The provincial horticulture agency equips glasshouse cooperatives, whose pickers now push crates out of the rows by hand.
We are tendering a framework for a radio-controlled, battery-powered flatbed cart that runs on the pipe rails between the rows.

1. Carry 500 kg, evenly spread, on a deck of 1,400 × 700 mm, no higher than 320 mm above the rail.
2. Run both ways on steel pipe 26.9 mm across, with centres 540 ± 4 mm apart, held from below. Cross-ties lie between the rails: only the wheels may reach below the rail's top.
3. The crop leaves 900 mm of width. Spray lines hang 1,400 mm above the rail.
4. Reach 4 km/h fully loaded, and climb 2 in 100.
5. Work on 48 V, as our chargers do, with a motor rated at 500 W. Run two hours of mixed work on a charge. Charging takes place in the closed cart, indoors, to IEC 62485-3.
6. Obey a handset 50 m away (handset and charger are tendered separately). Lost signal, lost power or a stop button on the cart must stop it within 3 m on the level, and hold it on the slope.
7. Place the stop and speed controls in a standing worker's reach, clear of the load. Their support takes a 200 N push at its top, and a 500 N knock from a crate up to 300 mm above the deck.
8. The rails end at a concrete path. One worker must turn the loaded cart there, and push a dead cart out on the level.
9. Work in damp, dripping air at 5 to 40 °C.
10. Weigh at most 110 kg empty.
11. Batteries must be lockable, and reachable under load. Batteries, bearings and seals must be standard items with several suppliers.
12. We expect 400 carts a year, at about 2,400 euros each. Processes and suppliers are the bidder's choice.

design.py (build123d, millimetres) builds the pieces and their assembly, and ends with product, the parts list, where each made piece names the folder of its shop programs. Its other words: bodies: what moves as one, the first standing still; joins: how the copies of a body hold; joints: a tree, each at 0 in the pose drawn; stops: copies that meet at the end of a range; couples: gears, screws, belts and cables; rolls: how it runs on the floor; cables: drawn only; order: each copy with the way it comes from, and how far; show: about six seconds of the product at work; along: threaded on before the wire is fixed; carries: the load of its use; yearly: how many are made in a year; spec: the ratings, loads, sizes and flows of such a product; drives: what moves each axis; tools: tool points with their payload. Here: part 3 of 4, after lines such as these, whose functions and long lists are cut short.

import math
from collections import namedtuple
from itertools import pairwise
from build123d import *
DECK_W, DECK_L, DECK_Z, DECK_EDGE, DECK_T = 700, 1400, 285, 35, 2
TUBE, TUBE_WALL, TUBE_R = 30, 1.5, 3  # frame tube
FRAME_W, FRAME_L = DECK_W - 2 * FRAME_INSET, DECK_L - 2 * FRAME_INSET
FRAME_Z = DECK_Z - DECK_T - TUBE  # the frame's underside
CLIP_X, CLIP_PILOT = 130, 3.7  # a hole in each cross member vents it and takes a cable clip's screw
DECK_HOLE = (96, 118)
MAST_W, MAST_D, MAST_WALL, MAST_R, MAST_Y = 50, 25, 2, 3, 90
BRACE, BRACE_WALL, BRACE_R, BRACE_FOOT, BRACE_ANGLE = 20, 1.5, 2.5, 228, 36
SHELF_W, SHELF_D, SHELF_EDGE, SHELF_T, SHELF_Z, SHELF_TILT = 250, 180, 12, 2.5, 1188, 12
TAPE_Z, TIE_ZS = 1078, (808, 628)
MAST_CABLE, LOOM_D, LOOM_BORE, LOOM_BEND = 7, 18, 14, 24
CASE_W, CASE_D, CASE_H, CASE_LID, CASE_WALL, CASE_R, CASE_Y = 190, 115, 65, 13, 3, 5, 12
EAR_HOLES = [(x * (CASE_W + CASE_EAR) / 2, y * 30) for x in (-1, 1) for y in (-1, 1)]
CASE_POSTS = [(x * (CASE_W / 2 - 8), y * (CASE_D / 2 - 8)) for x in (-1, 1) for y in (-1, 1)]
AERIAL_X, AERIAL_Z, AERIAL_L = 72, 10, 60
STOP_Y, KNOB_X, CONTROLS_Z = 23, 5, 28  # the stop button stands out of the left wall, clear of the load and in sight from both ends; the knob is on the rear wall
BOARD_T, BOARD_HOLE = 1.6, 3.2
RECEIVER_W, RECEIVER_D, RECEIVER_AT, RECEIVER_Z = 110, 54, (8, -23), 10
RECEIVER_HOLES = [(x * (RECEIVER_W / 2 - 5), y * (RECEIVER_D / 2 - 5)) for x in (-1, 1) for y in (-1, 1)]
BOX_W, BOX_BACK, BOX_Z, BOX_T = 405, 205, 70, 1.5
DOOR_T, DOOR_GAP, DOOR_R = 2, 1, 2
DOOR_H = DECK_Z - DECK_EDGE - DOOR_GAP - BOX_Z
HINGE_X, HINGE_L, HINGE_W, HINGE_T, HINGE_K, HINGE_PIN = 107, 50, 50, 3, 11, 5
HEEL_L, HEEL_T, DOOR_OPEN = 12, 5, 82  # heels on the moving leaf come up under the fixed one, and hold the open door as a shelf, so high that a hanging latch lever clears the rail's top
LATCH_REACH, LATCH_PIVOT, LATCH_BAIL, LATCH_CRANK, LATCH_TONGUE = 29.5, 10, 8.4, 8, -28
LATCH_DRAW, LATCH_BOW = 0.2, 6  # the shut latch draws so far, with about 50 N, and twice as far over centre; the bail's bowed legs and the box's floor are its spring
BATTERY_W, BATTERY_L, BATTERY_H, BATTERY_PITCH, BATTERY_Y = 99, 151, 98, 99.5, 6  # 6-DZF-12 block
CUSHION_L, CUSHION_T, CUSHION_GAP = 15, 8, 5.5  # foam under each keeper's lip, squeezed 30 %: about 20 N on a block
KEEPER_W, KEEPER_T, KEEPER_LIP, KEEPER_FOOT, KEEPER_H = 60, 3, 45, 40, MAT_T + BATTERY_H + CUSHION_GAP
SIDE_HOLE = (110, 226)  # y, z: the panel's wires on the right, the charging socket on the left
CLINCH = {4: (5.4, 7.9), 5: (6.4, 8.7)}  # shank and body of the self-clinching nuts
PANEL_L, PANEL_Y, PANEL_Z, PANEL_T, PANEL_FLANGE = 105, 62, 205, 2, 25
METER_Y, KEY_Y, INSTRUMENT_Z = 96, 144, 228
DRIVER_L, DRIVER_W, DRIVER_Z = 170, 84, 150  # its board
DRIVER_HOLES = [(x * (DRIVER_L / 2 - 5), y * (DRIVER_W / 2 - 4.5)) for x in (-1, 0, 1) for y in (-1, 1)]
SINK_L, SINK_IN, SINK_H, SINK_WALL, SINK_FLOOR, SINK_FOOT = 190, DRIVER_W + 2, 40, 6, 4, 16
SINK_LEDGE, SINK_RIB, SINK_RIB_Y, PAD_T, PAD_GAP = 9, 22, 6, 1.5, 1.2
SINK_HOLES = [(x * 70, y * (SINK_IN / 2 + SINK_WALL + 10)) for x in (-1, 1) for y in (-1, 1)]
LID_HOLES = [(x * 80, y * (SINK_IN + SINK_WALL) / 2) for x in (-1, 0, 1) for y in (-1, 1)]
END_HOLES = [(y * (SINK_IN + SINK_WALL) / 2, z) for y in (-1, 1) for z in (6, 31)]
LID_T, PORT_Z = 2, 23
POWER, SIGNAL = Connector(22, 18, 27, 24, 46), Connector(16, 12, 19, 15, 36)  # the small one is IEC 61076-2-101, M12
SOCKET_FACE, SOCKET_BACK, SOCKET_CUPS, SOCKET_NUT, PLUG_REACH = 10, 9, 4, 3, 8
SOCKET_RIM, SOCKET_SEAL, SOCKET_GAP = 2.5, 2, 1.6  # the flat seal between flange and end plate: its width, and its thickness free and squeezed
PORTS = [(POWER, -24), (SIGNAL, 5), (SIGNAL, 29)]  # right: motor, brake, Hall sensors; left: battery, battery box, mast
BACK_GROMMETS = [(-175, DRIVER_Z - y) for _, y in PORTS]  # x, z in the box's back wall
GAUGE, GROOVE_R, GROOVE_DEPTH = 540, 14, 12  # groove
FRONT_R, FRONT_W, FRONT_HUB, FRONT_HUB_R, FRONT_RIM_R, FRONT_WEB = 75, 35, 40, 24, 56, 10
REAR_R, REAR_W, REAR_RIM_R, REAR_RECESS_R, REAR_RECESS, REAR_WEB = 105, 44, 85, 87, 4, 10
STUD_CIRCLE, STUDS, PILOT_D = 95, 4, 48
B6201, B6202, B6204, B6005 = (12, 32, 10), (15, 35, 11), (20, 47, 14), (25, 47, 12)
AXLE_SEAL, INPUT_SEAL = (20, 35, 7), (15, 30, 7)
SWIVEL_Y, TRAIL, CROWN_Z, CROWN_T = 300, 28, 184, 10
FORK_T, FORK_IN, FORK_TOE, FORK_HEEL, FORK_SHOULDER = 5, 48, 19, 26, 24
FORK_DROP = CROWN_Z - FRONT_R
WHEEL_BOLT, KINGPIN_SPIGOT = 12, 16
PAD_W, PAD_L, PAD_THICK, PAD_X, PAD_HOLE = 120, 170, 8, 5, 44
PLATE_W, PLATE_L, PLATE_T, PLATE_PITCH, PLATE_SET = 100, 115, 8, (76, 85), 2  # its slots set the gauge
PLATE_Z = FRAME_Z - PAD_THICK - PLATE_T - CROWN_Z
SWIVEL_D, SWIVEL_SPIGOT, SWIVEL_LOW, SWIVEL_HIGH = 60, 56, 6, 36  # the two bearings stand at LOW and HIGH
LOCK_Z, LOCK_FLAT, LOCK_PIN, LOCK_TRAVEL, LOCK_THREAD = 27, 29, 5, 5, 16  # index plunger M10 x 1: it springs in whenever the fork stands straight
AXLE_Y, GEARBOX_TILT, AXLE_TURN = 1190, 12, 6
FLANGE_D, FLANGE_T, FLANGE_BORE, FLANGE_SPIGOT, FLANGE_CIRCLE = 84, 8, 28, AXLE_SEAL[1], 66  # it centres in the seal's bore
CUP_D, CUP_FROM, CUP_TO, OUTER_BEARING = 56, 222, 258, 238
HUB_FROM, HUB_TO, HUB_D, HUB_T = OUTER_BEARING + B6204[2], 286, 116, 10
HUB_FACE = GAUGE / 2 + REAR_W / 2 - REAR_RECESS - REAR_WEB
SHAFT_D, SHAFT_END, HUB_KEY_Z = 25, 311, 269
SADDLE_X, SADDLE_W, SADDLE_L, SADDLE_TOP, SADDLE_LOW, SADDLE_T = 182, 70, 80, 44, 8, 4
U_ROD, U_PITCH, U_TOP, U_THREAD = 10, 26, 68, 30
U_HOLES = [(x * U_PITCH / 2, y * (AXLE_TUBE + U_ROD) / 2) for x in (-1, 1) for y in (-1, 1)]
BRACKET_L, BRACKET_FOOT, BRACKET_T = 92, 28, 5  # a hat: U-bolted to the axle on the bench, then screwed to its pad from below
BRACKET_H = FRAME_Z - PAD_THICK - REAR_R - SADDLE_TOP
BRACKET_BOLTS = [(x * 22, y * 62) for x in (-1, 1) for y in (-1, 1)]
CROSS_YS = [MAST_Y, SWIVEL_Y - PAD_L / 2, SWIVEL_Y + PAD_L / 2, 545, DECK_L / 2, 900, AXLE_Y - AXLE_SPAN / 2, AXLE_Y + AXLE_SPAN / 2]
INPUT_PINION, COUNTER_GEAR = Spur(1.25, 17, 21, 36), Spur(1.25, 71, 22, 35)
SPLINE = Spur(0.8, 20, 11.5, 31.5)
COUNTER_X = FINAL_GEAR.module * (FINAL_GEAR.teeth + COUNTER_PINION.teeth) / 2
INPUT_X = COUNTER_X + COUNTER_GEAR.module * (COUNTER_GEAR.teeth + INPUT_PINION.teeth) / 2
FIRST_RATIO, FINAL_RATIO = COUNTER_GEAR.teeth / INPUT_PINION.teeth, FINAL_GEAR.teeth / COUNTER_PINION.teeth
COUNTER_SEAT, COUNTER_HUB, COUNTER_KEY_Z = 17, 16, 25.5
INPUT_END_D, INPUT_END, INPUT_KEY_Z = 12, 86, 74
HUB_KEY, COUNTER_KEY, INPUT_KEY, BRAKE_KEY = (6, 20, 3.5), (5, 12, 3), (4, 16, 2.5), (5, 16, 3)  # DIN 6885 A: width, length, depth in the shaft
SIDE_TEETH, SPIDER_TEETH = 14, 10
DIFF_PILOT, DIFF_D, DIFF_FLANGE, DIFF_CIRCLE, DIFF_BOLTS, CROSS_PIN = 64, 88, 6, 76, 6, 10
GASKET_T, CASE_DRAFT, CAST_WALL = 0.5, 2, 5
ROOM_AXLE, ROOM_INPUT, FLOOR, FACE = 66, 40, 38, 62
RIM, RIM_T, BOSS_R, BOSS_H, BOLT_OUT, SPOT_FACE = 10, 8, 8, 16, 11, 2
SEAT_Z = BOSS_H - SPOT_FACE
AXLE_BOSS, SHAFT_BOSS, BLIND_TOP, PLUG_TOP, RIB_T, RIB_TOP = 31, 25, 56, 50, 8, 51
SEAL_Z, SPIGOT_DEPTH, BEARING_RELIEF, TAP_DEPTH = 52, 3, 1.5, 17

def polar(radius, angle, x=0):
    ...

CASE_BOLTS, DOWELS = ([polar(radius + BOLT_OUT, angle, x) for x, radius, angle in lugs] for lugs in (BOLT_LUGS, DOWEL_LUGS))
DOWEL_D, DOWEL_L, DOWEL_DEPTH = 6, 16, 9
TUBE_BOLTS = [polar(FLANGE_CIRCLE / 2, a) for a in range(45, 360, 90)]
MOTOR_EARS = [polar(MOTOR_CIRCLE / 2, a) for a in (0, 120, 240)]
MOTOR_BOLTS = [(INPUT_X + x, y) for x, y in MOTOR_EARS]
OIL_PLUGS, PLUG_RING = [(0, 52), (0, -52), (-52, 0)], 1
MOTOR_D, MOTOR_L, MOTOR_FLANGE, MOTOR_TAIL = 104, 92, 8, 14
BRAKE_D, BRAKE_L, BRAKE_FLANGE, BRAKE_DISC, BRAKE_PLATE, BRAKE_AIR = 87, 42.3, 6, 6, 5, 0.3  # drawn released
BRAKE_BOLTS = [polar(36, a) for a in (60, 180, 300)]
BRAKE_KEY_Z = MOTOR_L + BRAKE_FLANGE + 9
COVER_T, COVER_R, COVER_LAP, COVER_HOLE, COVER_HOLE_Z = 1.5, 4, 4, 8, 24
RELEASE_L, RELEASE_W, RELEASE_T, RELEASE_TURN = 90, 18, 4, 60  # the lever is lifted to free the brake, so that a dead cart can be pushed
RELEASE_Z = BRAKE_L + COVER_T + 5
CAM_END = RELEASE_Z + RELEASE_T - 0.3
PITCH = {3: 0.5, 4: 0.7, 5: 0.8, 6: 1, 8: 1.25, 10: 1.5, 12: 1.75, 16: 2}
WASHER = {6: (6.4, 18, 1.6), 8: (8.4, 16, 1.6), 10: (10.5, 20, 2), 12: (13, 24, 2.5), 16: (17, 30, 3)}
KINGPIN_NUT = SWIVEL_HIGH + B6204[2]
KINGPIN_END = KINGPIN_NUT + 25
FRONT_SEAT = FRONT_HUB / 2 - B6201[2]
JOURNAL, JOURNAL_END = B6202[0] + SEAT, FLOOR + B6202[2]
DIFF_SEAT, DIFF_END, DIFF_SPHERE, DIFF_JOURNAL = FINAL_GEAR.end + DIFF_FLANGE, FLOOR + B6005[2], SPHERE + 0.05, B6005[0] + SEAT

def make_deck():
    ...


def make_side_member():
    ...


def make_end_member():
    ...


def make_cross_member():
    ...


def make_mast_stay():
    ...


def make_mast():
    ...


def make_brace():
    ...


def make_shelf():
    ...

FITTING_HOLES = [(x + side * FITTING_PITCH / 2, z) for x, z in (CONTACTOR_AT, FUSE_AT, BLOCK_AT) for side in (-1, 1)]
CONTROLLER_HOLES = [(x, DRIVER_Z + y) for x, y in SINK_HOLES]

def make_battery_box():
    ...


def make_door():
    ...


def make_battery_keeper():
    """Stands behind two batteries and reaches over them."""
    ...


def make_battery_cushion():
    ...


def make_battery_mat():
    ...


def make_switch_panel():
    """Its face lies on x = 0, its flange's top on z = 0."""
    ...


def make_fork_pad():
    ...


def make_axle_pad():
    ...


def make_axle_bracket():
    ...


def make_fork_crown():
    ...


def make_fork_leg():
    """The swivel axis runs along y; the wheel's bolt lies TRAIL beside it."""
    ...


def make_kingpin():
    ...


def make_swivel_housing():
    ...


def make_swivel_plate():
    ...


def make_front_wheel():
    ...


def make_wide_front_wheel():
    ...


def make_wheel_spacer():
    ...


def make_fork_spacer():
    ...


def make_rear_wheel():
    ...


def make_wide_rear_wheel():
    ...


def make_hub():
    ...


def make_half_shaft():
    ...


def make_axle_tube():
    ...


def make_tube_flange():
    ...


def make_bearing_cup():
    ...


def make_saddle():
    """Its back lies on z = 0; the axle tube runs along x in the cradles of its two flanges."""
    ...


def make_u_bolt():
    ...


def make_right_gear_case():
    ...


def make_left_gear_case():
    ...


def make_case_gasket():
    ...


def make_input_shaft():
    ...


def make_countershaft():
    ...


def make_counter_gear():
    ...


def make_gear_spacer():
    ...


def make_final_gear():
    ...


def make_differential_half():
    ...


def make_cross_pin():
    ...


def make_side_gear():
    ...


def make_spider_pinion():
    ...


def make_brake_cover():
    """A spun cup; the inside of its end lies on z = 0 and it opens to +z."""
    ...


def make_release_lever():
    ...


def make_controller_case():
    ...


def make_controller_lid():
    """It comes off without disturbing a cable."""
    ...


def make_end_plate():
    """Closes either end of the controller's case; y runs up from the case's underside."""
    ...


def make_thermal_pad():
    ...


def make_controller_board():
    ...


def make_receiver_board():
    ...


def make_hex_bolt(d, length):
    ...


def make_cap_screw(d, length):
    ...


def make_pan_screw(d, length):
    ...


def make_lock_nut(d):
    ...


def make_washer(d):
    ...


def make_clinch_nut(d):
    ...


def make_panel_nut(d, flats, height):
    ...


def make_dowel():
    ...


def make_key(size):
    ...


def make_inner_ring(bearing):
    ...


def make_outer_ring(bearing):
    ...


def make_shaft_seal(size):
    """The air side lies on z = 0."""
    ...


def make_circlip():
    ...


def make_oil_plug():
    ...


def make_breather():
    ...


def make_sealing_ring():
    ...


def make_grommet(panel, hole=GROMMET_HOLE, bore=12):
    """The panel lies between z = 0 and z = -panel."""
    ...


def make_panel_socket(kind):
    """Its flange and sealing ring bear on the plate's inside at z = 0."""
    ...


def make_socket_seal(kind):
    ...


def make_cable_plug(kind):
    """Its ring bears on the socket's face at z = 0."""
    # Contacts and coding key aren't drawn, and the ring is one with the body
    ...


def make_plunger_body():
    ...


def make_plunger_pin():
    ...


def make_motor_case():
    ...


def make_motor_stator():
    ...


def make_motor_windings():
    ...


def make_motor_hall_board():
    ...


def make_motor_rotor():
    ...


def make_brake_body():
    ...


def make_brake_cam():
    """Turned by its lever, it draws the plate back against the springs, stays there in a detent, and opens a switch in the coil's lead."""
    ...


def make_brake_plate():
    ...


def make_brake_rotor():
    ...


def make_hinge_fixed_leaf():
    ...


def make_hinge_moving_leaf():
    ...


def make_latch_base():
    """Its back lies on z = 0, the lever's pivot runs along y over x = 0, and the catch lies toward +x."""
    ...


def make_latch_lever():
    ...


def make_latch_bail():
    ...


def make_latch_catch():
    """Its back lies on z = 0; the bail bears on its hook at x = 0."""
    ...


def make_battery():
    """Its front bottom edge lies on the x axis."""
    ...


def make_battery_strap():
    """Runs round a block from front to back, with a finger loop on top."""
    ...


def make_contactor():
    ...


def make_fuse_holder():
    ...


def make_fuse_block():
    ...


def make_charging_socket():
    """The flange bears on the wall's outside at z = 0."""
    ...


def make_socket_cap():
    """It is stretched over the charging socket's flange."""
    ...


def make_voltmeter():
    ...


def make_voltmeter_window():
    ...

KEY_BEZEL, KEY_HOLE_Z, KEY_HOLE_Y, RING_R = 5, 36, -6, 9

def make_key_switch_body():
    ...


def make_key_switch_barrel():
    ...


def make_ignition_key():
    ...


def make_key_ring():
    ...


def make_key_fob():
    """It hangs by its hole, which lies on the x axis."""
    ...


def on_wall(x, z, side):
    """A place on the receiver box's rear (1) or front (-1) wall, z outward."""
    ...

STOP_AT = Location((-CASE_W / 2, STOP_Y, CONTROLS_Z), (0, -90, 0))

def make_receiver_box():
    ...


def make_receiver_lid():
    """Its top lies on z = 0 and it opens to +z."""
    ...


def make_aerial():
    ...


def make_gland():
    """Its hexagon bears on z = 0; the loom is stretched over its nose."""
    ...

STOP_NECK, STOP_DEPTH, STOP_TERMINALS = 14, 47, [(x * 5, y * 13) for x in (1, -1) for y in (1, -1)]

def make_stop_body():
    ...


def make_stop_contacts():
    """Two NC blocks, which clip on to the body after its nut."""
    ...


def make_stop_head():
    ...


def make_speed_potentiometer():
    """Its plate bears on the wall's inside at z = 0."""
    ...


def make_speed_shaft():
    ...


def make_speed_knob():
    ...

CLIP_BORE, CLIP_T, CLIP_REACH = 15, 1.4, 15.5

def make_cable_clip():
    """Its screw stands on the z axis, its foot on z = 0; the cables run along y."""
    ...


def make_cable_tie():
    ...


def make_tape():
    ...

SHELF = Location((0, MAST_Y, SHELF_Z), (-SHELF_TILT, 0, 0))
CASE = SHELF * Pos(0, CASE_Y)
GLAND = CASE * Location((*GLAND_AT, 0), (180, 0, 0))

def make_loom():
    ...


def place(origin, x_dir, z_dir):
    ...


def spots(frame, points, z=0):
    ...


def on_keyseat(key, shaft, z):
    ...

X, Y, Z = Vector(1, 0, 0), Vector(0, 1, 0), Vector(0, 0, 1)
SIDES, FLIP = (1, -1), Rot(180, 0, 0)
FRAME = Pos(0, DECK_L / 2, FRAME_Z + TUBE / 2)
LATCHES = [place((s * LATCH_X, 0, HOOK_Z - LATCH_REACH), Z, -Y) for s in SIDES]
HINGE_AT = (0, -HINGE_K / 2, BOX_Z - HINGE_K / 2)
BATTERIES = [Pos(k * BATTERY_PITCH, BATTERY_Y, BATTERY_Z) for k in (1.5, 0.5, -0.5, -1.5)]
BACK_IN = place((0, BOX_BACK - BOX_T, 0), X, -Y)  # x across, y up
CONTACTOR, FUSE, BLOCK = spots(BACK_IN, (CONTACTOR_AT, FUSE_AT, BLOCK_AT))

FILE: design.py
KEEPERS = [Pos(s * BATTERY_PITCH, BATTERY_Y + BATTERY_L + 0.5 + KEEPER_T / 2, BOX_Z + BOX_T) for s in SIDES]
CONTROLLER = place((0, BOX_BACK, DRIVER_Z), X, Y)
DRIVER, LID = CONTROLLER * Pos(0, 0, 2 * SINK_FLOOR), CONTROLLER * Pos(0, 0, SINK_H)
SIDE_WALLS = [place((s * BOX_W / 2, *SIDE_HOLE), Y, s * X) for s in SIDES]
METER, KEY = (place((FRAME_W / 2, y, INSTRUMENT_Z), Y, X) for y in (METER_Y, KEY_Y))
RECEIVER = CASE * Pos(*RECEIVER_AT, RECEIVER_Z)
STOP, KNOB, AERIAL = CASE * STOP_AT, CASE * on_wall(KNOB_X, CONTROLS_Z, 1), CASE * on_wall(AERIAL_X, AERIAL_Z, -1)
INSIDE = Pos(0, 0, -CASE_WALL)
CLIPS = [Pos(CLIP_X, y, FRAME_Z) * FLIP for y in CROSS_YS[2:-2]]
CASTORS = [Pos(s * GAUGE / 2, SWIVEL_Y, CROWN_Z) for s in SIDES]
FRONTS = [castor * place((0, -TRAIL, -FORK_DROP), Y, X) for castor in CASTORS]
PLUNGERS = [castor * place((0, LOCK_FLAT, LOCK_Z), X, Y) for castor in CASTORS]
PLATE_BOLTS = [(x * PLATE_PITCH[0] / 2, y * PLATE_PITCH[1] / 2) for x in SIDES for y in SIDES]
GEARBOX = place((0, AXLE_Y, REAR_R), (0, *polar(1, 180 - GEARBOX_TILT)), X)
HALVES = [GEARBOX, GEARBOX * FLIP]
DIFF = GEARBOX * Rot(0, 0, AXLE_TURN)
SHAFTS = [DIFF, DIFF * FLIP]
SPIDERS = [DIFF * Rot(0, s * 90, 0) * Rot(0, 0, 180 / SPIDER_TEETH) for s in SIDES]
COUNTER = GEARBOX * Location((COUNTER_X, 0, 0), (0, 0, -AXLE_TURN * FINAL_RATIO))
INPUT = GEARBOX * Location((INPUT_X, 0, 0), (0, 0, AXLE_TURN * FINAL_RATIO * FIRST_RATIO))
MOTOR, ROTOR = GEARBOX * Pos(INPUT_X, 0, FACE), INPUT * Pos(0, 0, FACE)
BRAKE, COVER = MOTOR * Pos(0, 0, MOTOR_L), MOTOR * Pos(0, 0, MOTOR_L + BRAKE_L) * FLIP
SADDLES = [Pos(s * SADDLE_X, AXLE_Y, REAR_R + SADDLE_TOP) for s in SIDES]
BRACKET_SEATS = [at * FLIP for saddle in SADDLES for at in spots(saddle, BRACKET_BOLTS, BRACKET_H - BRACKET_T)]
STUD_SPOTS = [polar(STUD_CIRCLE / 2, 45 + k * 360 / STUDS) for k in range(STUDS)]
DIFF_SPOTS = [polar(DIFF_CIRCLE / 2, 30 + k * 360 / DIFF_BOLTS) for k in range(DIFF_BOLTS)]
SEATS_6201 = [front * Pos(0, 0, z) for front in FRONTS for z in (FRONT_SEAT, -FRONT_HUB / 2)]
SEATS_6202 = [shaft * Pos(0, 0, z) for shaft in (INPUT, COUNTER) for z in (FLOOR, -JOURNAL_END)]
SEATS_6005 = [shaft * Pos(0, 0, FLOOR) for shaft in SHAFTS] + [castor * Pos(0, 0, SWIVEL_LOW) for castor in CASTORS]
SEATS_6204 = [shaft * Pos(0, 0, OUTER_BEARING) for shaft in SHAFTS] + [castor * Pos(0, 0, SWIVEL_HIGH) for castor in CASTORS]
WALL_GROMMETS = [SIDE_WALLS[0], *spots(BACK_IN, BACK_GROMMETS)]
END_PLATES = [CONTROLLER * place((x, 0, 0), Y, X) for x in (SINK_L / 2, -SINK_L / 2 - LID_T)]
END_SCREWS = [CONTROLLER * place((s * (SINK_L / 2 + LID_T), y, z), Y, s * X) for s in SIDES for y, z in END_HOLES]
SOCKETS = [CONTROLLER * place((s * SINK_L / 2, y, PORT_Z), Y, s * X) for s in SIDES for _, y in PORTS]
POWER_PORTS, SIGNAL_PORTS = ([socket for socket, (its, _) in zip(SOCKETS, 2 * PORTS) if its == kind] for kind in (POWER, SIGNAL))
MOTOR_PORT, BRAKE_PORT, HALL_PORT, BATTERY_PORT, BOX_PORT, MAST_PORT = SOCKETS
OVER_EARS, UNDER_EARS = spots(CASE, EAR_HOLES, CASE_WALL), [spot * FLIP for spot in spots(CASE, EAR_HOLES, -SHELF_T)]  # the left screws go in from below, clear of the stop button
PLUGS = spots(HALVES[1], OIL_PLUGS, PLUG_TOP)
LEAD_HOLE = COVER * Location((0, MOTOR_D / 2, COVER_HOLE_Z), (-90, 0, 0))


def each(piece, places):
    return [where * piece for where in places]


if __name__ == "__main__":
    assembly = Compound(children=[
        *each(make_side_member(), [FRAME * Rot(0, 0, a) * Pos((FRAME_W - TUBE) / 2, 0) * Rot(90, 0, 0) for a in (0, 180)]),  # Side member
        *each(make_end_member(), [FRAME * Rot(0, 0, a) * Pos((FRAME_L - TUBE) / 2, 0) * Rot(90, 0, 0) for a in (-90, 90)]),  # End member
        *each(make_cross_member(), [place((0, y, FRAME_Z + TUBE / 2), Y, X) for y in CROSS_YS]),  # Cross member
        place((0, (CROSS_YS[0] + CROSS_YS[1]) / 2, FRAME_Z + TUBE / 2), X, Y) * make_mast_stay(),  # Mast stay-1
        Pos(0, DECK_L / 2, DECK_Z) * make_deck(),  # Deck-1
        Pos(0, MAST_Y, DECK_Z) * make_mast(),  # Mast-1
        *each(make_brace(), [Pos(0, MAST_Y, DECK_Z) * Rot(0, 0, a) * Pos(BRACE_FOOT, 0) * Rot(0, -BRACE_ANGLE, 0) for a in (0, 180)]),  # Brace
        SHELF * make_shelf(),  # Shelf-1
        *each(make_fork_pad(), [castor * Location((0, 0, PLATE_Z + PLATE_T), (0, 0, a)) for castor, a in zip(CASTORS, (0, 180))]),  # Fork pad
        *each(make_axle_pad(), [saddle * Pos(0, 0, BRACKET_H) for saddle in SADDLES]),  # Axle pad
        Pos(FRAME_W / 2, PANEL_Y + PANEL_L / 2, FRAME_Z) * make_switch_panel(),  # Switch panel-1
        Pos(0, BOX_BACK, BOX_Z) * make_battery_box(),  # Battery box-1
        *each(make_battery_keeper(), KEEPERS),  # Battery keeper
        place((0, DOOR_T, BOX_Z + DOOR_H / 2), X, -Y) * make_door(),  # Door-1
        *each(make_hinge_fixed_leaf(), [place((s * HINGE_X, HINGE_AT[1], BOX_Z), Y, -Z) for s in SIDES]),  # Hinge fixed leaf
        *each(make_hinge_moving_leaf(), [place((s * HINGE_X, 0, HINGE_AT[2]), Z, -Y) for s in SIDES]),  # Hinge moving leaf
        *each(make_latch_base(), LATCHES),  # Latch base
        *each(make_latch_lever(), LATCHES),  # Latch lever
        *each(make_latch_bail(), LATCHES),  # Latch bail
        *each(make_latch_catch(), [latch * Pos(LATCH_REACH + LATCH_DRAW, 0) for latch in LATCHES]),  # Latch catch

        *each(make_swivel_plate(), [castor * Pos(0, 0, PLATE_Z) for castor in CASTORS]),  # Swivel plate
        *each(make_swivel_housing(), CASTORS),  # Swivel housing
        *each(make_fork_crown(), CASTORS),  # Fork crown
        *each(make_fork_leg(), [castor * place((x, 0, 0), Y, X) for castor in CASTORS for x in (FORK_IN / 2, -FORK_IN / 2 - FORK_T)]),  # Fork leg
        *each(make_kingpin(), [castor * Rot(0, 0, 90) for castor in CASTORS]),  # Kingpin
        *each(make_plunger_body(), PLUNGERS),  # Plunger body
        *each(make_plunger_pin(), PLUNGERS),  # Plunger pin
        *each(make_washer(8), [at * FLIP for castor in CASTORS for at in spots(castor, PLATE_BOLTS, PLATE_Z)] + BRACKET_SEATS),  # Washer M8
        *each(make_hex_bolt(8, 20), [at * FLIP for castor in CASTORS for at in spots(castor, PLATE_BOLTS, PLATE_Z - WASHER[8][2])]),  # Castor bolt
        FRONTS[0] * make_front_wheel(),  # Front wheel-1
        FRONTS[1] * make_wide_front_wheel(),  # Wide front wheel-1
        *each(make_wheel_spacer(), [front * Pos(0, 0, -FRONT_SEAT) for front in FRONTS]),  # Wheel spacer

        *each(make_fork_spacer(), [front * Pos(0, 0, z) for front in FRONTS for z in (FRONT_HUB / 2, -FORK_IN / 2)]),  # Fork spacer
        *each(make_hex_bolt(WHEEL_BOLT, 80), [front * Pos(0, 0, FORK_IN / 2 + FORK_T + WASHER[12][2]) for front in FRONTS]),  # Wheel bolt
        *each(make_washer(12), [front * Pos(0, 0, FORK_IN / 2 + FORK_T) for front in FRONTS]),  # Washer M12
        *each(make_lock_nut(12), [front * FLIP * Pos(0, 0, FORK_IN / 2 + FORK_T) for front in FRONTS]),  # Lock nut M12

        *each(make_inner_ring(B6201), SEATS_6201),  # Inner ring 6201
        *each(make_outer_ring(B6201), SEATS_6201),  # Outer ring 6201
        *each(make_inner_ring(B6202), SEATS_6202),  # Inner ring 6202
        *each(make_outer_ring(B6202), SEATS_6202),  # Outer ring 6202
        *each(make_inner_ring(B6005), SEATS_6005),  # Inner ring 6005
        *each(make_outer_ring(B6005), SEATS_6005),  # Outer ring 6005
        *each(make_inner_ring(B6204), SEATS_6204),  # Inner ring 6204
        *each(make_outer_ring(B6204), SEATS_6204),  # Outer ring 6204

        HALVES[0] * make_right_gear_case(),  # Right gear case-1
        HALVES[1] * make_left_gear_case(),  # Left gear case-1
        GEARBOX * Pos(0, 0, -GASKET_T / 2) * make_case_gasket(),  # Case gasket-1
        *each(make_dowel(), spots(GEARBOX, DOWELS, -DOWEL_L / 2)),  # Dowel
        *each(make_cap_screw(6, 25), spots(HALVES[1], CASE_BOLTS, SEAT_Z)),  # Case screw
        *each(make_sealing_ring(), PLUGS),  # Sealing ring
        PLUGS[0] * Pos(0, 0, PLUG_RING) * make_breather(),  # Breather-1
        *each(make_oil_plug(), [plug * Pos(0, 0, PLUG_RING) for plug in PLUGS[1:]]),  # Oil plug
        *each(make_shaft_seal(AXLE_SEAL), [half * Pos(0, 0, SEAL_Z + AXLE_SEAL[2]) * FLIP for half in HALVES]),  # Axle seal
        GEARBOX * Pos(INPUT_X, 0, SEAL_Z + INPUT_SEAL[2]) * FLIP * make_shaft_seal(INPUT_SEAL),  # Input seal-1
        INPUT * make_input_shaft(),  # Input shaft-1
        INPUT * on_keyseat(INPUT_KEY, INPUT_END_D, INPUT_KEY_Z) * make_key(INPUT_KEY),  # Input key-1
        COUNTER * make_countershaft(),  # Countershaft-1
        COUNTER * make_counter_gear(),  # Counter gear-1
        COUNTER * on_keyseat(COUNTER_KEY, COUNTER_SEAT, COUNTER_KEY_Z) * make_key(COUNTER_KEY),  # Counter key-1
        COUNTER * Pos(0, 0, COUNTER_GEAR.end) * make_gear_spacer(),  # Gear spacer-1
        DIFF * make_final_gear(),  # Final gear-1
        *each(make_differential_half(), SHAFTS),  # Differential half
        DIFF * Rot(0, 90, 0) * make_cross_pin(),  # Cross pin-1
        *each(make_spider_pinion(), SPIDERS),  # Spider pinion
        *each(make_side_gear(), SHAFTS),  # Side gear
        *each(make_cap_screw(6, 35), spots(DIFF, DIFF_SPOTS, DIFF_SEAT)),  # Differential screw
        *each(make_lock_nut(6), spots(SHAFTS[1], DIFF_SPOTS, DIFF_SEAT)),  # Lock nut M6

        *each(make_tube_flange(), HALVES),  # Tube flange
        *each(make_axle_tube(), HALVES),  # Axle tube
        *each(make_bearing_cup(), HALVES),  # Bearing cup
        *each(make_saddle(), SADDLES),  # Saddle
        *each(make_cap_screw(8, 20), [at for half in HALVES for at in spots(half, TUBE_BOLTS, FACE + FLANGE_T)]),  # Flange screw
        *each(make_half_shaft(), SHAFTS),  # Half shaft
        *each(make_circlip(), [half * Pos(0, 0, HUB_FROM) for half in HALVES]),  # Circlip
        *each(make_key(HUB_KEY), [shaft * on_keyseat(HUB_KEY, B6204[0], HUB_KEY_Z) for shaft in SHAFTS]),  # Hub key
        *each(make_hub(), SHAFTS),  # Hub
        *each(make_washer(16), [shaft * Pos(0, 0, HUB_TO) for shaft in SHAFTS] + [castor * Pos(0, 0, KINGPIN_NUT) for castor in CASTORS]),  # Washer M16
        *each(make_lock_nut(16), [shaft * Pos(0, 0, HUB_TO + WASHER[16][2]) for shaft in SHAFTS] + [castor * Pos(0, 0, KINGPIN_NUT + WASHER[16][2]) for castor in CASTORS]),  # Lock nut M16
        *each(make_hex_bolt(10, 45), [at * FLIP for shaft in SHAFTS for at in spots(shaft, STUD_SPOTS, HUB_FACE - HUB_T)]),  # Wheel stud
        SHAFTS[0] * Pos(0, 0, GAUGE / 2) * make_rear_wheel(),  # Rear wheel-1
        SHAFTS[1] * Pos(0, 0, GAUGE / 2) * make_wide_rear_wheel(),  # Wide rear wheel-1
        *each(make_lock_nut(10), [at for shaft in SHAFTS for at in spots(shaft, STUD_SPOTS, HUB_FACE + REAR_WEB)]),  # Wheel nut
        *each(make_u_bolt(), [saddle * Pos(s * U_PITCH / 2, 0, -SADDLE_TOP) for saddle in SADDLES for s in SIDES]),  # U-bolt
        *each(make_lock_nut(10), [at for saddle in SADDLES for at in spots(saddle, U_HOLES, BRACKET_T)]),  # U-bolt nut
        *each(make_axle_bracket(), SADDLES),  # Axle bracket
        *each(make_hex_bolt(8, 20), [seat * Pos(0, 0, WASHER[8][2]) for seat in BRACKET_SEATS]),  # Bracket bolt

        MOTOR * make_motor_case(),  # Motor case-1
        MOTOR * make_motor_stator(),  # Motor stator-1
        MOTOR * make_motor_windings(),  # Motor windings-1
        MOTOR * make_motor_hall_board(),  # Motor Hall board-1
        ROTOR * make_motor_rotor(),  # Motor rotor-1
        *each(make_cap_screw(6, 20), spots(MOTOR, MOTOR_EARS, MOTOR_FLANGE)),  # Motor screw
        ROTOR * on_keyseat(BRAKE_KEY, MOTOR_TAIL, BRAKE_KEY_Z) * make_key(BRAKE_KEY),  # Brake key-1
        BRAKE * make_brake_body(),  # Brake body-1
        BRAKE * make_brake_plate(),  # Brake plate-1
        ROTOR * Pos(0, 0, MOTOR_L) * make_brake_rotor(),  # Brake rotor-1
        BRAKE * make_brake_cam(),  # Brake cam-1
        COVER * make_brake_cover(),  # Brake cover-1
        LEAD_HOLE * make_grommet(COVER_T, COVER_HOLE, 5),  # Cover grommet-1
        *each(make_cap_screw(4, 50), spots(BRAKE, BRAKE_BOLTS, BRAKE_L + COVER_T)),  # Brake screw
        BRAKE * Pos(0, 0, RELEASE_Z) * make_release_lever(),  # Release lever-1
        BRAKE * Pos(0, 0, RELEASE_Z + RELEASE_T) * make_washer(6),  # Lever washer-1
        BRAKE * Pos(0, 0, RELEASE_Z + RELEASE_T + WASHER[6][2]) * make_cap_screw(6, 12),  # Lever screw-1

        Pos(0, BATTERY_Y + BATTERY_L / 2, BOX_Z + BOX_T) * make_battery_mat(),  # Battery mat-1
        *each(make_battery(), BATTERIES),  # Battery
        *each(make_battery_strap(), BATTERIES),  # Battery strap
        *each(make_battery_cushion(), [keeper * Pos(0, -KEEPER_LIP, KEEPER_H - CUSHION_T) for keeper in KEEPERS]),  # Battery cushion
        CONTACTOR * make_contactor(),  # Contactor-1
        FUSE * make_fuse_holder(),  # Fuse holder-1
        BLOCK * make_fuse_block(),  # Fuse block-1
        *each(make_clinch_nut(4), [at * FLIP for at in spots(BACK_IN, FITTING_HOLES, -BOX_T)]),  # Clinch nut M4
        *each(make_pan_screw(4, 8), spots(BACK_IN, FITTING_HOLES, 3)),  # Fitting screw
        SIDE_WALLS[1] * make_charging_socket(),  # Charging socket-1
        SIDE_WALLS[1] * Pos(0, 0, -BOX_T) * FLIP * make_panel_nut(16, 19, 3),  # Socket nut-1
        SIDE_WALLS[1] * make_socket_cap(),  # Socket cap-1
        *each(make_grommet(BOX_T), WALL_GROMMETS[:2]),  # Grommet
        *each(make_grommet(BOX_T, bore=MAST_CABLE), WALL_GROMMETS[2:]),  # Slit grommet
        Pos(*DECK_HOLE, DECK_Z) * make_grommet(DECK_T, bore=MAST_CABLE),  # Deck grommet-1
        *each(make_clinch_nut(5), spots(BACK_IN, CONTROLLER_HOLES)),  # Clinch nut M5
        CONTROLLER * make_controller_case(),  # Controller case-1
        DRIVER * Pos(0, SINK_RIB_Y, -PAD_GAP) * make_thermal_pad(),  # Thermal pad-1
        DRIVER * make_controller_board(),  # Controller board-1
        *each(make_pan_screw(3, 8), spots(DRIVER, DRIVER_HOLES, BOARD_T) + spots(RECEIVER, RECEIVER_HOLES, BOARD_T)),  # Board screw
        *each(make_end_plate(), END_PLATES),  # End plate
        *each(make_pan_screw(3, 8), END_SCREWS + spots(LID, LID_HOLES, LID_T)),  # Plate screw
        *each(make_panel_socket(POWER), POWER_PORTS),  # Power socket
        *each(make_socket_seal(POWER), POWER_PORTS),  # Power socket seal
        *each(make_panel_nut(POWER.thread, POWER.flats, SOCKET_NUT), [port * Pos(0, 0, LID_T) for port in POWER_PORTS]),  # Power socket nut
        *each(make_cable_plug(POWER), [port * Pos(0, 0, SOCKET_FACE) for port in POWER_PORTS]),  # Power plug
        *each(make_panel_socket(SIGNAL), SIGNAL_PORTS),  # Signal socket
        *each(make_socket_seal(SIGNAL), SIGNAL_PORTS),  # Signal socket seal
        *each(make_panel_nut(SIGNAL.thread, SIGNAL.flats, SOCKET_NUT), [port * Pos(0, 0, LID_T) for port in SIGNAL_PORTS]),  # Signal socket nut
        *each(make_cable_plug(SIGNAL), [port * Pos(0, 0, SOCKET_FACE) for port in SIGNAL_PORTS]),  # Signal plug
        LID * make_controller_lid(),  # Controller lid-1
        *each(make_cap_screw(5, 10), spots(CONTROLLER, SINK_HOLES, SINK_FLOOR)),  # Controller screw
        *each(make_cable_clip(), CLIPS),  # Cable clip
        *each(make_pan_screw(4.8, 13), [clip * Pos(0, 0, 2 * CLIP_T) for clip in CLIPS]),  # Clip screw

        METER * make_voltmeter(),  # Voltmeter-1
        METER * make_voltmeter_window(),  # Voltmeter window-1
        KEY * make_key_switch_body(),  # Key switch body-1
        KEY * make_key_switch_barrel(),  # Key switch barrel-1
        KEY * Pos(0, 0, -PANEL_T) * FLIP * make_panel_nut(22, 27, 5),  # Key switch nut-1
        KEY * make_ignition_key(),  # Ignition key-1
        KEY * Pos(0, KEY_HOLE_Y - RING_R - 1.3, KEY_HOLE_Z) * make_key_ring(),  # Key ring-1
        KEY * Pos(0, KEY_HOLE_Y - 2 * (RING_R + 1.3), KEY_HOLE_Z) * make_key_fob(),  # Key fob-1

        CASE * make_receiver_box(),  # Receiver box-1
        CASE * Pos(0, 0, CASE_H) * FLIP * make_receiver_lid(),  # Receiver lid-1
        *each(make_pan_screw(4, 16), spots(CASE, CASE_POSTS, CASE_H - 5)),  # Lid screw
        *each(make_pan_screw(4, 12), UNDER_EARS[:2] + OVER_EARS[2:]),  # Ear screw
        *each(make_lock_nut(4), OVER_EARS[:2] + UNDER_EARS[2:]),  # Lock nut M4
        RECEIVER * make_receiver_board(),  # Receiver board-1
        AERIAL * make_aerial(),  # Aerial-1
        AERIAL * INSIDE * FLIP * make_panel_nut(6, 8, 2.5),  # Aerial nut-1
        STOP * make_stop_body(),  # Stop button body-1
        STOP * make_stop_head(),  # Stop button head-1
        STOP * make_stop_contacts(),  # Stop button contacts-1
        STOP * INSIDE * FLIP * make_panel_nut(22, 27, 5),  # Stop button nut-1
        KNOB * INSIDE * make_speed_potentiometer(),  # Speed potentiometer-1
        KNOB * INSIDE * make_speed_shaft(),  # Speed shaft-1
        KNOB * make_panel_nut(7, 10, 2.5),  # Potentiometer nut-1
        KNOB * Pos(0, 0, 7) * make_speed_knob(),  # Speed knob-1
        GLAND * make_gland(),  # Gland-1
        GLAND * INSIDE * FLIP * make_panel_nut(16, 22, 5),  # Gland nut-1
        make_loom(),  # Loom-1
        Pos(0, MAST_Y, TAPE_Z) * make_tape(),  # Tape-1
        *each(make_cable_tie(), [Pos(0, MAST_Y, z) for z in TIE_ZS]),  # Cable tie
    ])


# ---------------------------------------------------------------- the product

BLUE, ZINC, STEEL, BLACK = "#2f5fd0 paint", "zinc steel", "steel", "#262626 paint"
S235, GEAR_STEEL = "mild steel S235", "case-hardening steel 16MnCr5"
MOTOR_UNIT = "brushless motor 48 V 500 W 2800 rpm with Hall sensors, hollow keyed shaft 12"
BRAKE_UNIT = "spring-applied brake 4 N m, 48 V 20 W, bore 14, 87 x 42.3, flange, with latching hand release and its switch"
LATCH_UNIT, HINGE_UNIT = "toggle latch 90 x 28, spring-wire bail, for padlock, weld-on, 1000 N", f"stop hinge {HINGE_L} x {HINGE_W} x {HINGE_T}, steel, weld-on, stops at {DOOR_OPEN} degrees"
PLUNGER_UNIT, KEY_UNIT = "index plunger M10x1, pin 5, travel 5, no rest position", "key switch 22 mm, 2 positions, 60 V 3 A, with key"
STOP_UNIT, POT_UNIT = "latching emergency stop, red mushroom 30 for a 22 mm hole, 2 NC, 60 V 2 A", "sealed panel potentiometer 10k linear, M7 bush, 6 mm D shaft"
METER_UNIT, BOX_UNIT = "digital panel voltmeter 48 x 29, 5 to 100 V, snap-in", "ABS enclosure 190 x 115 x 65 with ears, IP65, supplied drilled"
MOTOR_RPM, MOTOR_RATED, MOTOR_PEAK, EFFICIENCY = 2800, 1.7, 3.3, 0.94  # 1.7 N m at 13 A, 3.3 at the controller's limit of 25 A in the windings
RATIO, PAYLOAD = FIRST_RATIO * FINAL_RATIO, 500


def at(frame, x=0, y=0, z=0):
    return [round(v, 3) for v in (frame * Pos(x, y, z)).position]


def way(frame, x=0, y=0, z=1):
    return [round(v, 5) for v in (frame * Pos(x, y, z)).position - frame.position]


def named(piece, *numbers):
    return [f"{piece}-{n}" for n in numbers]


def run(piece, count, group=1):
    """The copies of one group, where each group has count of them."""
    return named(piece, *range((group - 1) * count + 1, group * count + 1))


def thread(male, d, start, end, pitch=None, x=0, y=0):
    return {"male": male, "d": d, "pitch": pitch or PITCH[d], "from": [x, y, start], "to": [x, y, end]}


def tapped(d, points, start, end, pitch=None):
    return [thread(False, d, start, end, pitch, x, y) for x, y in points]


def made(name, material, finish, **more):
    return {name: {"folder": name.lower().replace(" ", "_").replace("-", "_"), "material": material, "finish": finish, **more}}


def bought(name, what, material=None, finish=None, grams=None, **more):
    return {name: {"bought": what, **({"material": material, "finish": finish, "grams": grams} if material else {}), **more}}


def panel_nut(name, d, pitch, height, material, finish, grams):
    return bought(name, f"panel nut M{d}x{pitch}", material, finish, grams, threads=[thread(False, d, 0, height, pitch)])


def connector(name, kind, what, grams):
    """A socket, its seal, its nut and its plug."""
    return {**bought(f"{name} socket", f"panel socket {what}, rear mount, IP67", "brass", "nickel", grams,
                     threads=[thread(True, kind.thread, 0, SOCKET_FACE, 1.5), thread(False, kind.mate, SOCKET_FACE, SOCKET_FACE - PLUG_REACH - 1, 1)]),
            **bought(f"{name} socket seal", f"flat seal {kind.thread} x {kind.thread + 2 * SOCKET_RIM:g} x {SOCKET_SEAL}, EPDM", "rubber EPDM", "black rubber", round(grams / 150, 1)),
            **panel_nut(f"{name} socket nut", kind.thread, 1.5, SOCKET_NUT, "brass", "nickel", round(grams / 7)),
            **bought(f"{name} plug", f"cable plug {what}, straight, IP67", "PA6", "black plastic", round(0.7 * grams), threads=[thread(True, kind.mate, 0, -PLUG_REACH, 1)])}


def key_entry(name, key):
    return bought(name, f"parallel key DIN6885 A {key[0]} x {key[0]} x {key[1]}, steel C45", "steel C45", "bright steel", round(key[0] ** 2 * key[1] * 0.0075, 1))


def case_threads(motor_side):
    own = tapped(6, CASE_BOLTS, GASKET_T / 2, BOSS_H) + tapped(6, MOTOR_BOLTS, FACE, FACE - 14) if motor_side else tapped(10, OIL_PLUGS, PLUG_TOP, FLOOR, 1)
    return own + tapped(8, TUBE_BOLTS, FACE, FACE - 14)


PIECES = {}
for entry in [
    *[made(name, S235, BLUE) for name in ("Side member", "End member", "Cross member", "Mast stay", "Deck", "Mast", "Brace", "Shelf", "Axle bracket", "Switch panel", "Battery box", "Battery keeper", "Door")],
    made("Fork pad", S235, BLUE, threads=tapped(8, PLATE_BOLTS, 0, PAD_THICK)), made("Axle pad", S235, BLUE, threads=tapped(8, BRACKET_BOLTS, 0, PAD_THICK)),
    made("Swivel plate", S235, BLACK), made("Fork crown", S235, ZINC), made("Fork leg", S235, ZINC),
    made("Swivel housing", S235, BLACK, threads=[{"male": False, "d": 10, "pitch": 1, "from": [0, LOCK_FLAT, LOCK_Z], "to": [0, 20, LOCK_Z]}]),
    made("Kingpin", "structural steel S355", ZINC, threads=[thread(True, 16, KINGPIN_END, KINGPIN_NUT + 2)]),
    *[made(name, "free-cutting steel 11SMnPb30", ZINC) for name in ("Wheel spacer", "Fork spacer")],
    made("Gear spacer", "free-cutting steel 11SMnPb30", STEEL),
    *[made(name, "cast iron", BLACK) for name in ("Front wheel", "Wide front wheel", "Rear wheel", "Wide rear wheel")],
    made("Right gear case", "aluminium A356", "#3a3a3a paint", threads=case_threads(True)),
    made("Left gear case", "aluminium A356", "#3a3a3a paint", threads=case_threads(False)),
    made("Case gasket", "card", "#7a8a6a card"),  # oil-proof gasket paper
    *[made(name, GEAR_STEEL, STEEL) for name in ("Input shaft", "Countershaft", "Counter gear", "Final gear", "Cross pin")],
    made("Differential half", "ductile iron", "cast iron"),
    *[made(name, S235, BLACK) for name in ("Tube flange", "Axle tube", "Bearing cup", "Saddle", "Release lever")],
    made("Half shaft", "alloy steel 42CrMo4", STEEL, threads=[thread(True, 16, SHAFT_END, HUB_TO + 2)]),
    made("Hub", "ductile iron", "#1c1c1c paint", threads=tapped(10, STUD_SPOTS, HUB_FACE - HUB_T, HUB_FACE)),
    made("U-bolt", "structural steel S355", "black zinc steel", threads=[thread(True, U_ROD, U_TOP, U_TOP - U_THREAD, None, 0, y) for _, y in U_HOLES[:2]]),
    made("Brake cover", "aluminium 3003-H14", "#3a3a3a paint"),
    made("Battery mat", "rubber EPDM", "black rubber"), made("Battery cushion", "foam", "black foam"),
    made("Thermal pad", "silicone", "grey rubber"),  # a soft, heat-conducting gap filler
    made("Controller case", "aluminium 6063-T6", "aluminium", threads=tapped(3, DRIVER_HOLES, 2 * SINK_FLOOR, 0) + tapped(3, LID_HOLES, SINK_H, SINK_H - 8) + [
        {"male": False, "d": 3, "pitch": PITCH[3], "from": [s * SINK_L / 2, y, z], "to": [s * (SINK_L / 2 - 8), y, z]} for s in SIDES for y, z in END_HOLES]),
    *[made(name, "aluminium 5052-H32", "aluminium") for name in ("Controller lid", "End plate")],
    *[made(name, "FR4", "green") for name in ("Controller board", "Receiver board")],

    bought("Hinge fixed leaf", HINGE_UNIT, S235, BLUE, 50), bought("Hinge moving leaf", HINGE_UNIT, S235, BLUE, 41),
    bought("Latch base", LATCH_UNIT, S235, BLUE, 18), bought("Latch lever", LATCH_UNIT, S235, BLUE, 21), bought("Latch bail", LATCH_UNIT, "spring steel", BLUE, 4.3, flexible=True),
    bought("Latch catch", "catch plate for toggle latch 90, weld-on", S235, BLUE, 10),
    bought("Plunger body", PLUNGER_UNIT, ZINC, ZINC, 12, threads=[thread(True, 10, -1, -LOCK_THREAD, 1)]),
    bought("Plunger pin", PLUNGER_UNIT, "steel pin, blackened, with a pa6 knob", "black", 10),
    bought("Side gear", f"differential side gear, precision-forged, module 3, {SIDE_TEETH} teeth, spline {SPLINE.teeth} x {SPLINE.module}, case-hardened", GEAR_STEEL, STEEL, 83),
    bought("Spider pinion", f"differential pinion, precision-forged, module 3, {SPIDER_TEETH} teeth, bore {CROSS_PIN}, case-hardened", GEAR_STEEL, STEEL, 31),
    *[bought(f"{part} ring {size}", f"BEARING {size}") for size in (6201, 6202, 6005, 6204) for part in ("Inner", "Outer")],
    *[bought(f"Washer M{d}", f"ISO7089 M{d}") for d in (8, 12)], {"Washer M16": {"bought": "ISO7089 M16", "finish": "blackened steel"}},
    *[bought(f"Lock nut M{d}", f"ISO10511 M{d}") for d in (4, 6, 12)], {"Lock nut M16": {"bought": "ISO10511 M16", "finish": "blackened steel"}},
    *[bought(f"Clinch nut M{d}", f"CLINCH M{d}") for d in CLINCH],
    *[bought(name, what) for name, what in {
        "Castor bolt": "ISO4017 M8x20", "Bracket bolt": "ISO4017 M8x20", "Wheel stud": "ISO4017 M10x45", "Wheel nut": "ISO10511 M10", "U-bolt nut": "ISO10511 M10",
        "Dowel": "ISO2338 6x16", "Case screw": "ISO4762 M6x25", "Differential screw": "ISO4762 M6x35", "Flange screw": "ISO4762 M8x20", "Motor screw": "ISO4762 M6x20",
        "Brake screw": "ISO4762 M4x50", "Controller screw": "ISO4762 M5x10", "Fitting screw": "ISO7045 M4x8", "Board screw": "ISO7045 M3x8", "Plate screw": "ISO7045 M3x8", "Lid screw": "ISO7045 M4x16",
        "Ear screw": "ISO7045 M4x12", "Lever screw": "ISO4762 M6x12", "Clip screw": "TAPPING 4.8x13"}.items()],
    bought("Wheel bolt", "hexagon bolt ISO4014 M12x80, 8.8, plain shank 50", ZINC, ZINC, 85, threads=[thread(True, WHEEL_BOLT, -50, -80)]),
    key_entry("Input key", INPUT_KEY), key_entry("Counter key", COUNTER_KEY), key_entry("Hub key", HUB_KEY), key_entry("Brake key", BRAKE_KEY),
    bought("Circlip", "bore circlip DIN 472 47 x 1.75, groove 49.5 x 1.85", "spring steel", "blackened spring steel", 6.5, flexible=True),
    bought("Oil plug", "screw plug DIN908 M10x1, steel, hexagon socket 5", S235, ZINC, 7.3, threads=[thread(True, 10, -1.5, -8, 1)]),
    bought("Breather", "gearbox breather plug M10x1, hexagon 12", "brass", "brass", 11, threads=[thread(True, 10, -1.5, -8, 1)]),
    bought("Sealing ring", "flat sealing ring DIN 7603 10 x 14 x 1, copper, for M10", "copper", "copper", 0.7),
    bought("Axle seal", "rotary shaft seal 20 x 35 x 7, type A, nbr", "rubber", "black rubber", 10),
    bought("Input seal", "rotary shaft seal 15 x 30 x 7, type A, nbr", "rubber", "black rubber", 7),
    bought("Motor case", MOTOR_UNIT, "aluminium", "#4a4a4a paint", 850, threads=tapped(4, BRAKE_BOLTS, MOTOR_L, MOTOR_L - 10)),
    bought("Motor stator", MOTOR_UNIT, "laminated silicon steel", STEEL, 1300), bought("Motor windings", MOTOR_UNIT, "copper", "copper", 400),
    bought("Motor Hall board", MOTOR_UNIT, "FR4", "green", 12), bought("Motor rotor", MOTOR_UNIT, "steel with neodymium magnets", "nickel", 900),
    bought("Brake body", BRAKE_UNIT, S235, ZINC, 850), bought("Brake plate", BRAKE_UNIT, S235, "nitrided grey steel", 200),
    bought("Brake rotor", BRAKE_UNIT, "steel hub, aluminium disc with linings", "black linings", 80),
    bought("Brake cam", BRAKE_UNIT, "steel C45", ZINC, 60, threads=tapped(6, [(0, 0)], CAM_END, CAM_END - 13)),
    bought("Lever washer", "large washer ISO7093 M6, 6.4 x 18 x 1.6", S235, ZINC, 2.8),
    bought("Battery", "sealed lead-acid battery 12 V 12 Ah, 6-DZF-12, 151 x 99 x 98", "ABS", "#1f3d2c plastic", 4000),
    bought("Battery strap", "battery pull strap, polyester webbing 20 x 1, with a finger loop", "fabric", "black fabric", 9, flexible=True),
    bought("Contactor", "DC contactor 48 V 50 A, coil 48 V 5 W with diode", "PA6", "black plastic", 260),
    bought("Fuse holder", "fuse holder with bolt-down fuse 30 A 58 V", "PA6", "#b02020 plastic", 45),
    bought("Fuse block", "two-way blade fuse block 58 V, with fuses of 2 A and 5 A", "PA6", "black plastic", 35),
    bought("Charging socket", "charging socket 16 mm, 3 shrouded female contacts, 125 V, 7 A", "zinc alloy", "nickel", 13, threads=[thread(True, 16, 0, -12, 1)]),
    panel_nut("Socket nut", 16, 1, 3, "brass", "nickel", 2),
    bought("Socket cap", "rubber cap for a 16 mm charging socket, with pull tab", "rubber", "black rubber", 2, flexible=True),
    bought("Grommet", "rubber grommet for a 16 mm hole, 16 x 12, 1.5 mm panel", "rubber", "black rubber", 1.4, flexible=True),
    # A slit grommet goes round its cable after the plug has passed the bare hole, and closes on it; the slit isn't drawn
    bought("Slit grommet", "slit rubber grommet for a 16 mm hole, sealing on 7 mm cable, 1.5 mm panel", "rubber", "black rubber", 1.8, flexible=True),
    bought("Deck grommet", "slit rubber grommet for a 16 mm hole, sealing on 7 mm cable, 2 mm panel", "rubber", "black rubber", 1.8, flexible=True),
    bought("Cover grommet", "rubber grommet for an 8 mm hole, 8 x 5, 1.5 mm panel", "rubber", "black rubber", 0.5, flexible=True),
    connector("Power", POWER, "M18, keyed, 3 poles, 60 V 30 A", 42), connector("Signal", SIGNAL, "M12, keyed, 5 poles, 60 V 4 A", 20),
    bought("Cable clip", "nylon cable clip 15 mm, band 12 x 1.4, hole 5.3", "PA6", "black plastic", 1.6),
    bought("Voltmeter", METER_UNIT, "ABS", "black plastic", 18), bought("Voltmeter window", METER_UNIT, "acrylic", "#5a1418 plastic", 1),
    bought("Key switch body", KEY_UNIT, "zinc alloy", "chrome", 45, threads=[thread(True, 22, -1, -22, 1.5)]),
    bought("Key switch barrel", KEY_UNIT, "zinc alloy", "dark steel", 12), bought("Ignition key", KEY_UNIT, "brass with a moulded bow", "black plastic", 9),
    panel_nut("Key switch nut", 22, 1.5, 5, "PA6", "black plastic", 2),
    bought("Key ring", "split key ring 20", "spring steel", "nickel", 1), bought("Key fob", "key fob, moulded", "ABS", "black plastic", 5),
    bought("Receiver box", BOX_UNIT, "ABS", "#d0d0d0 plastic", 195,
           threads=tapped(4, CASE_POSTS, CASE_H - CASE_LID, CASE_H - CASE_LID - 12) + tapped(3, [(RECEIVER_AT[0] + x, RECEIVER_AT[1] + y) for x, y in RECEIVER_HOLES], RECEIVER_Z, 1.5)),
    bought("Receiver lid", BOX_UNIT, "ABS", "#d0d0d0 plastic", 90),
    bought("Aerial", "rod aerial 433 MHz, bulkhead M6, with lead", "brass", "dark grey plastic", 6, threads=[thread(True, 6, 0, -8, 0.75)]),
    panel_nut("Aerial nut", 6, 0.75, 2.5, "brass", "nickel", 0.6),
    bought("Stop button body", STOP_UNIT, "PA6", "black plastic", 14, threads=[thread(True, 22, -0.5, -STOP_NECK, 1.5)]), bought("Stop button head", STOP_UNIT, "PA6", "red plastic", 9),
    bought("Stop button contacts", STOP_UNIT, "PA6", "grey plastic", 28),
    panel_nut("Stop button nut", 22, 1.5, 5, "PA6", "grey plastic", 2),
    bought("Speed potentiometer", POT_UNIT, ZINC, ZINC, 6.5, threads=[thread(True, 7, 1, 7, 0.75)]), bought("Speed shaft", POT_UNIT, "aluminium", "aluminium", 1.6),
    panel_nut("Potentiometer nut", 7, 0.75, 2.5, "brass", "nickel", 0.8),
    bought("Speed knob", "fluted push-on knob 20 for a 6 mm D shaft", "ABS", "black plastic", 3),
    bought("Gland", "cable gland M16 x 1.5 with conduit nose, nylon", "PA6", "grey plastic", 5, threads=[thread(True, 16, 0, -9, 1.5)]),
    panel_nut("Gland nut", 16, 1.5, 5, "PA6", "grey plastic", 1.5),
    bought("Loom", "rubber cable sleeve 18 x 14", "rubber", "black rubber", 16),
    bought("Tape", "PVC insulating tape 18 mm", "PVC", "#1c3f94 plastic", 2, flexible=True),
    bought("Cable tie", "cable tie 4.8 x 200, nylon, 220 N", "PA6", "#9fb8f0 plastic", 1.3, flexible=True),
]:
    PIECES.update(entry)

HANDS = ((1, "right"), (2, "left"))
FRONT_WHEELS, REAR_WHEELS = {1: "Front wheel-1", 2: "Wide front wheel-1"}, {1: "Rear wheel-1", 2: "Wide rear wheel-1"}

BODIES = {
    "frame": ["Deck-1"],
    "differential": ["Final gear-1", "Cross pin-1", *run("Differential half", 2), *run("Differential screw", 6), *run("Lock nut M6", 6), *run("Inner ring 6005", 2)],
    "countershaft": ["Countershaft-1", "Counter gear-1", "Counter key-1", "Gear spacer-1", *run("Inner ring 6202", 2, 2)],
    "input shaft": ["Input shaft-1", "Input key-1", *run("Inner ring 6202", 2)],
    "motor rotor": ["Motor rotor-1", "Brake key-1", "Brake rotor-1"],
    "release lever": ["Brake cam-1", "Release lever-1", "Lever washer-1", "Lever screw-1"],
    "door": ["Door-1", *run("Hinge moving leaf", 2), *run("Latch base", 2)],
    "key": ["Key switch barrel-1", "Ignition key-1", "Key ring-1", "Key fob-1"],
    "stop button": ["Stop button head-1"],
    "speed knob": ["Speed shaft-1", "Speed knob-1"],
}
for n, hand in HANDS:
    BODIES[f"{hand} rear wheel"] = ([REAR_WHEELS[n]] + [f"{p}-{n}" for p in ("Hub", "Hub key", "Half shaft", "Side gear", "Inner ring 6204", "Washer M16", "Lock nut M16")]
                                    + run("Wheel stud", 4, n) + run("Wheel nut", 4, n))
    BODIES[f"spider pinion {n}"] = [f"Spider pinion-{n}"]
    BODIES[f"{hand} fork"] = ([f"{p}-{n}" for p in ("Fork crown", "Kingpin", "Wheel bolt", "Washer M12", "Lock nut M12", "Wheel spacer")] + run("Fork leg", 2, n) + run("Fork spacer", 2, n) + run("Inner ring 6201", 2, n)
                              + [f"{p}-{n + 2}" for p in ("Inner ring 6005", "Inner ring 6204", "Washer M16", "Lock nut M16")])
    BODIES[f"{hand} front wheel"] = [FRONT_WHEELS[n], *run("Outer ring 6201", 2, n)]
    BODIES[f"{hand} plunger"] = [f"Plunger pin-{n}"]
    BODIES[f"{hand} latch lever"] = [f"Latch lever-{n}"]
    BODIES[f"{hand} latch bail"] = [f"Latch bail-{n}"]


def joined(kind, piece, *others):
    return [[piece, other, kind] for other in others]


# Welds are MIG fillets. The deck is stitched from below, and welded through for 100 each side of the mast.
# Axle housings and swivel housings get their seats, and the forks their plunger's slot, after welding. Each catch is welded in a jig, LATCH_DRAW beyond its shut bail.
JOINS = [
    *joined("weld", "Deck-1", *run("Side member", 2), *run("End member", 2), *run("Cross member", len(CROSS_YS)), "Mast-1", *run("Brace", 2), *run("Latch catch", 2)),
    *joined("weld", "Mast stay-1", "Cross member-1", "Cross member-2", "Deck-1"),
    *joined("weld", "Mast-1", "Shelf-1", *run("Brace", 2)),
    *joined("weld", "Battery box-1", "End member-1", "Cross member-1", "Cross member-2", *run("Battery keeper", 2), *run("Hinge fixed leaf", 2)),
    *joined("weld", "Door-1", *run("Hinge moving leaf", 2), *run("Latch base", 2)),
    *joined("weld", "Switch panel-1", "Side member-1"),
    *joined("press", "Battery box-1", *run("Clinch nut M4", len(FITTING_HOLES)), *run("Clinch nut M5", 4)),
    *joined("glue", "Battery mat-1", "Battery box-1"), *joined("glue", "Controller case-1", "Thermal pad-1"), *joined("glue", "Tape-1", "Mast-1"),  # all are self-adhesive
    *[[f"Battery keeper-{n}", f"Battery cushion-{n}", "glue"] for n, _ in HANDS],
    *joined("glue", "Voltmeter window-1", "Voltmeter-1"),
    *joined("rests", "Battery mat-1", *run("Battery", 4)),
    *[[f"Battery-{n}", f"Battery strap-{n}", "tie"] for n in range(1, len(BATTERIES) + 1)],
    *joined("press", "Charging socket-1", "Socket cap-1"),
    *joined("snap", "Battery box-1", *run("Grommet", 2), *run("Slit grommet", 2)), *joined("snap", "Brake cover-1", "Cover grommet-1"), *joined("snap", "Deck-1", "Deck grommet-1"),
    *joined("snap", "Switch panel-1", "Voltmeter-1"),
    *joined("press", "Right gear case-1", *run("Dowel", 2), "Axle seal-1", "Input seal-1"), *joined("press", "Left gear case-1", "Axle seal-2"),
    *joined("press", "Input shaft-1", *run("Inner ring 6202", 2)), *joined("press", "Countershaft-1", "Counter gear-1", *run("Inner ring 6202", 2, 2)),
    *joined("press", "Gland-1", "Loom-1"), *joined("press", "Speed shaft-1", "Speed knob-1"),  # the knob grips by ribs that aren't drawn
    *joined("linked", "Key ring-1", "Ignition key-1", "Key fob-1"),
    *joined("glue", "Right gear case-1", *run("Case screw", len(CASE_BOLTS)), *run("Motor screw", 3), *run("Flange screw", 4)),
    *joined("glue", "Left gear case-1", *run("Flange screw", 4, 2)), *joined("glue", "Motor case-1", *run("Brake screw", 3)), *joined("glue", "Brake cam-1", "Lever screw-1"),
    *[pair for n, _ in HANDS for pair in joined("glue", f"Axle pad-{n}", *run("Bracket bolt", 4, n))],
    *[pair for n, _ in HANDS for pair in joined("glue", f"Fork pad-{n}", *run("Castor bolt", 4, n)) + joined("glue", f"Hub-{n}", *run("Wheel stud", STUDS, n))],
    # The screws hold the controller's lid and ends; a film of silicone sealant under them keeps water out and peels off for service
    *joined("glue", "Controller case-1", "Controller lid-1", *run("End plate", 2)), *joined("glue", "Controller lid-1", *run("End plate", 2)),
    *joined("tie", "Mast-1", *run("Cable tie", 2)),
]
for n, hand in HANDS:
    JOINS += joined("weld", f"Side member-{n}", *run("End member", 2), *run("Cross member", len(CROSS_YS)))
    JOINS += joined("weld", f"Fork pad-{n}", f"Side member-{n}", *named("Cross member", 2, 3)) + joined("weld", f"Axle pad-{n}", *named("Cross member", 7, 8))
    JOINS += joined("weld", f"Axle tube-{n}", f"Tube flange-{n}", f"Bearing cup-{n}", f"Saddle-{n}")
    JOINS += joined("weld", f"Swivel plate-{n}", f"Swivel housing-{n}") + joined("weld", f"Fork crown-{n}", f"Kingpin-{n}", *run("Fork leg", 2, n))
    JOINS += joined("press", f"Swivel housing-{n}", f"Outer ring 6005-{n + 2}", f"Outer ring 6204-{n + 2}")
    JOINS += joined("press", FRONT_WHEELS[n], *run("Outer ring 6201", 2, n)) + joined("press", f"Differential half-{n}", f"Inner ring 6005-{n}")
    JOINS += joined("press", f"Half shaft-{n}", f"Inner ring 6204-{n}") + joined("snap", f"Bearing cup-{n}", f"Circlip-{n}")


def hinge(name, on, moves, point, axis, **more):
    return {"name": name, "type": "hinge", "on": on, "moves": moves, "at": point, "axis": axis, **more}


def slide(name, on, moves, point, axis, travel, **more):
    return {**hinge(name, on, moves, point, axis, **more), "type": "slide", "range": [0, travel]}


def latches(lever, bail):
    return {f"{hand} {part}": angle for _, hand in HANDS for part, angle in (("latch", lever), ("bail", bail))}


UNLATCHED = latches(130, 119)
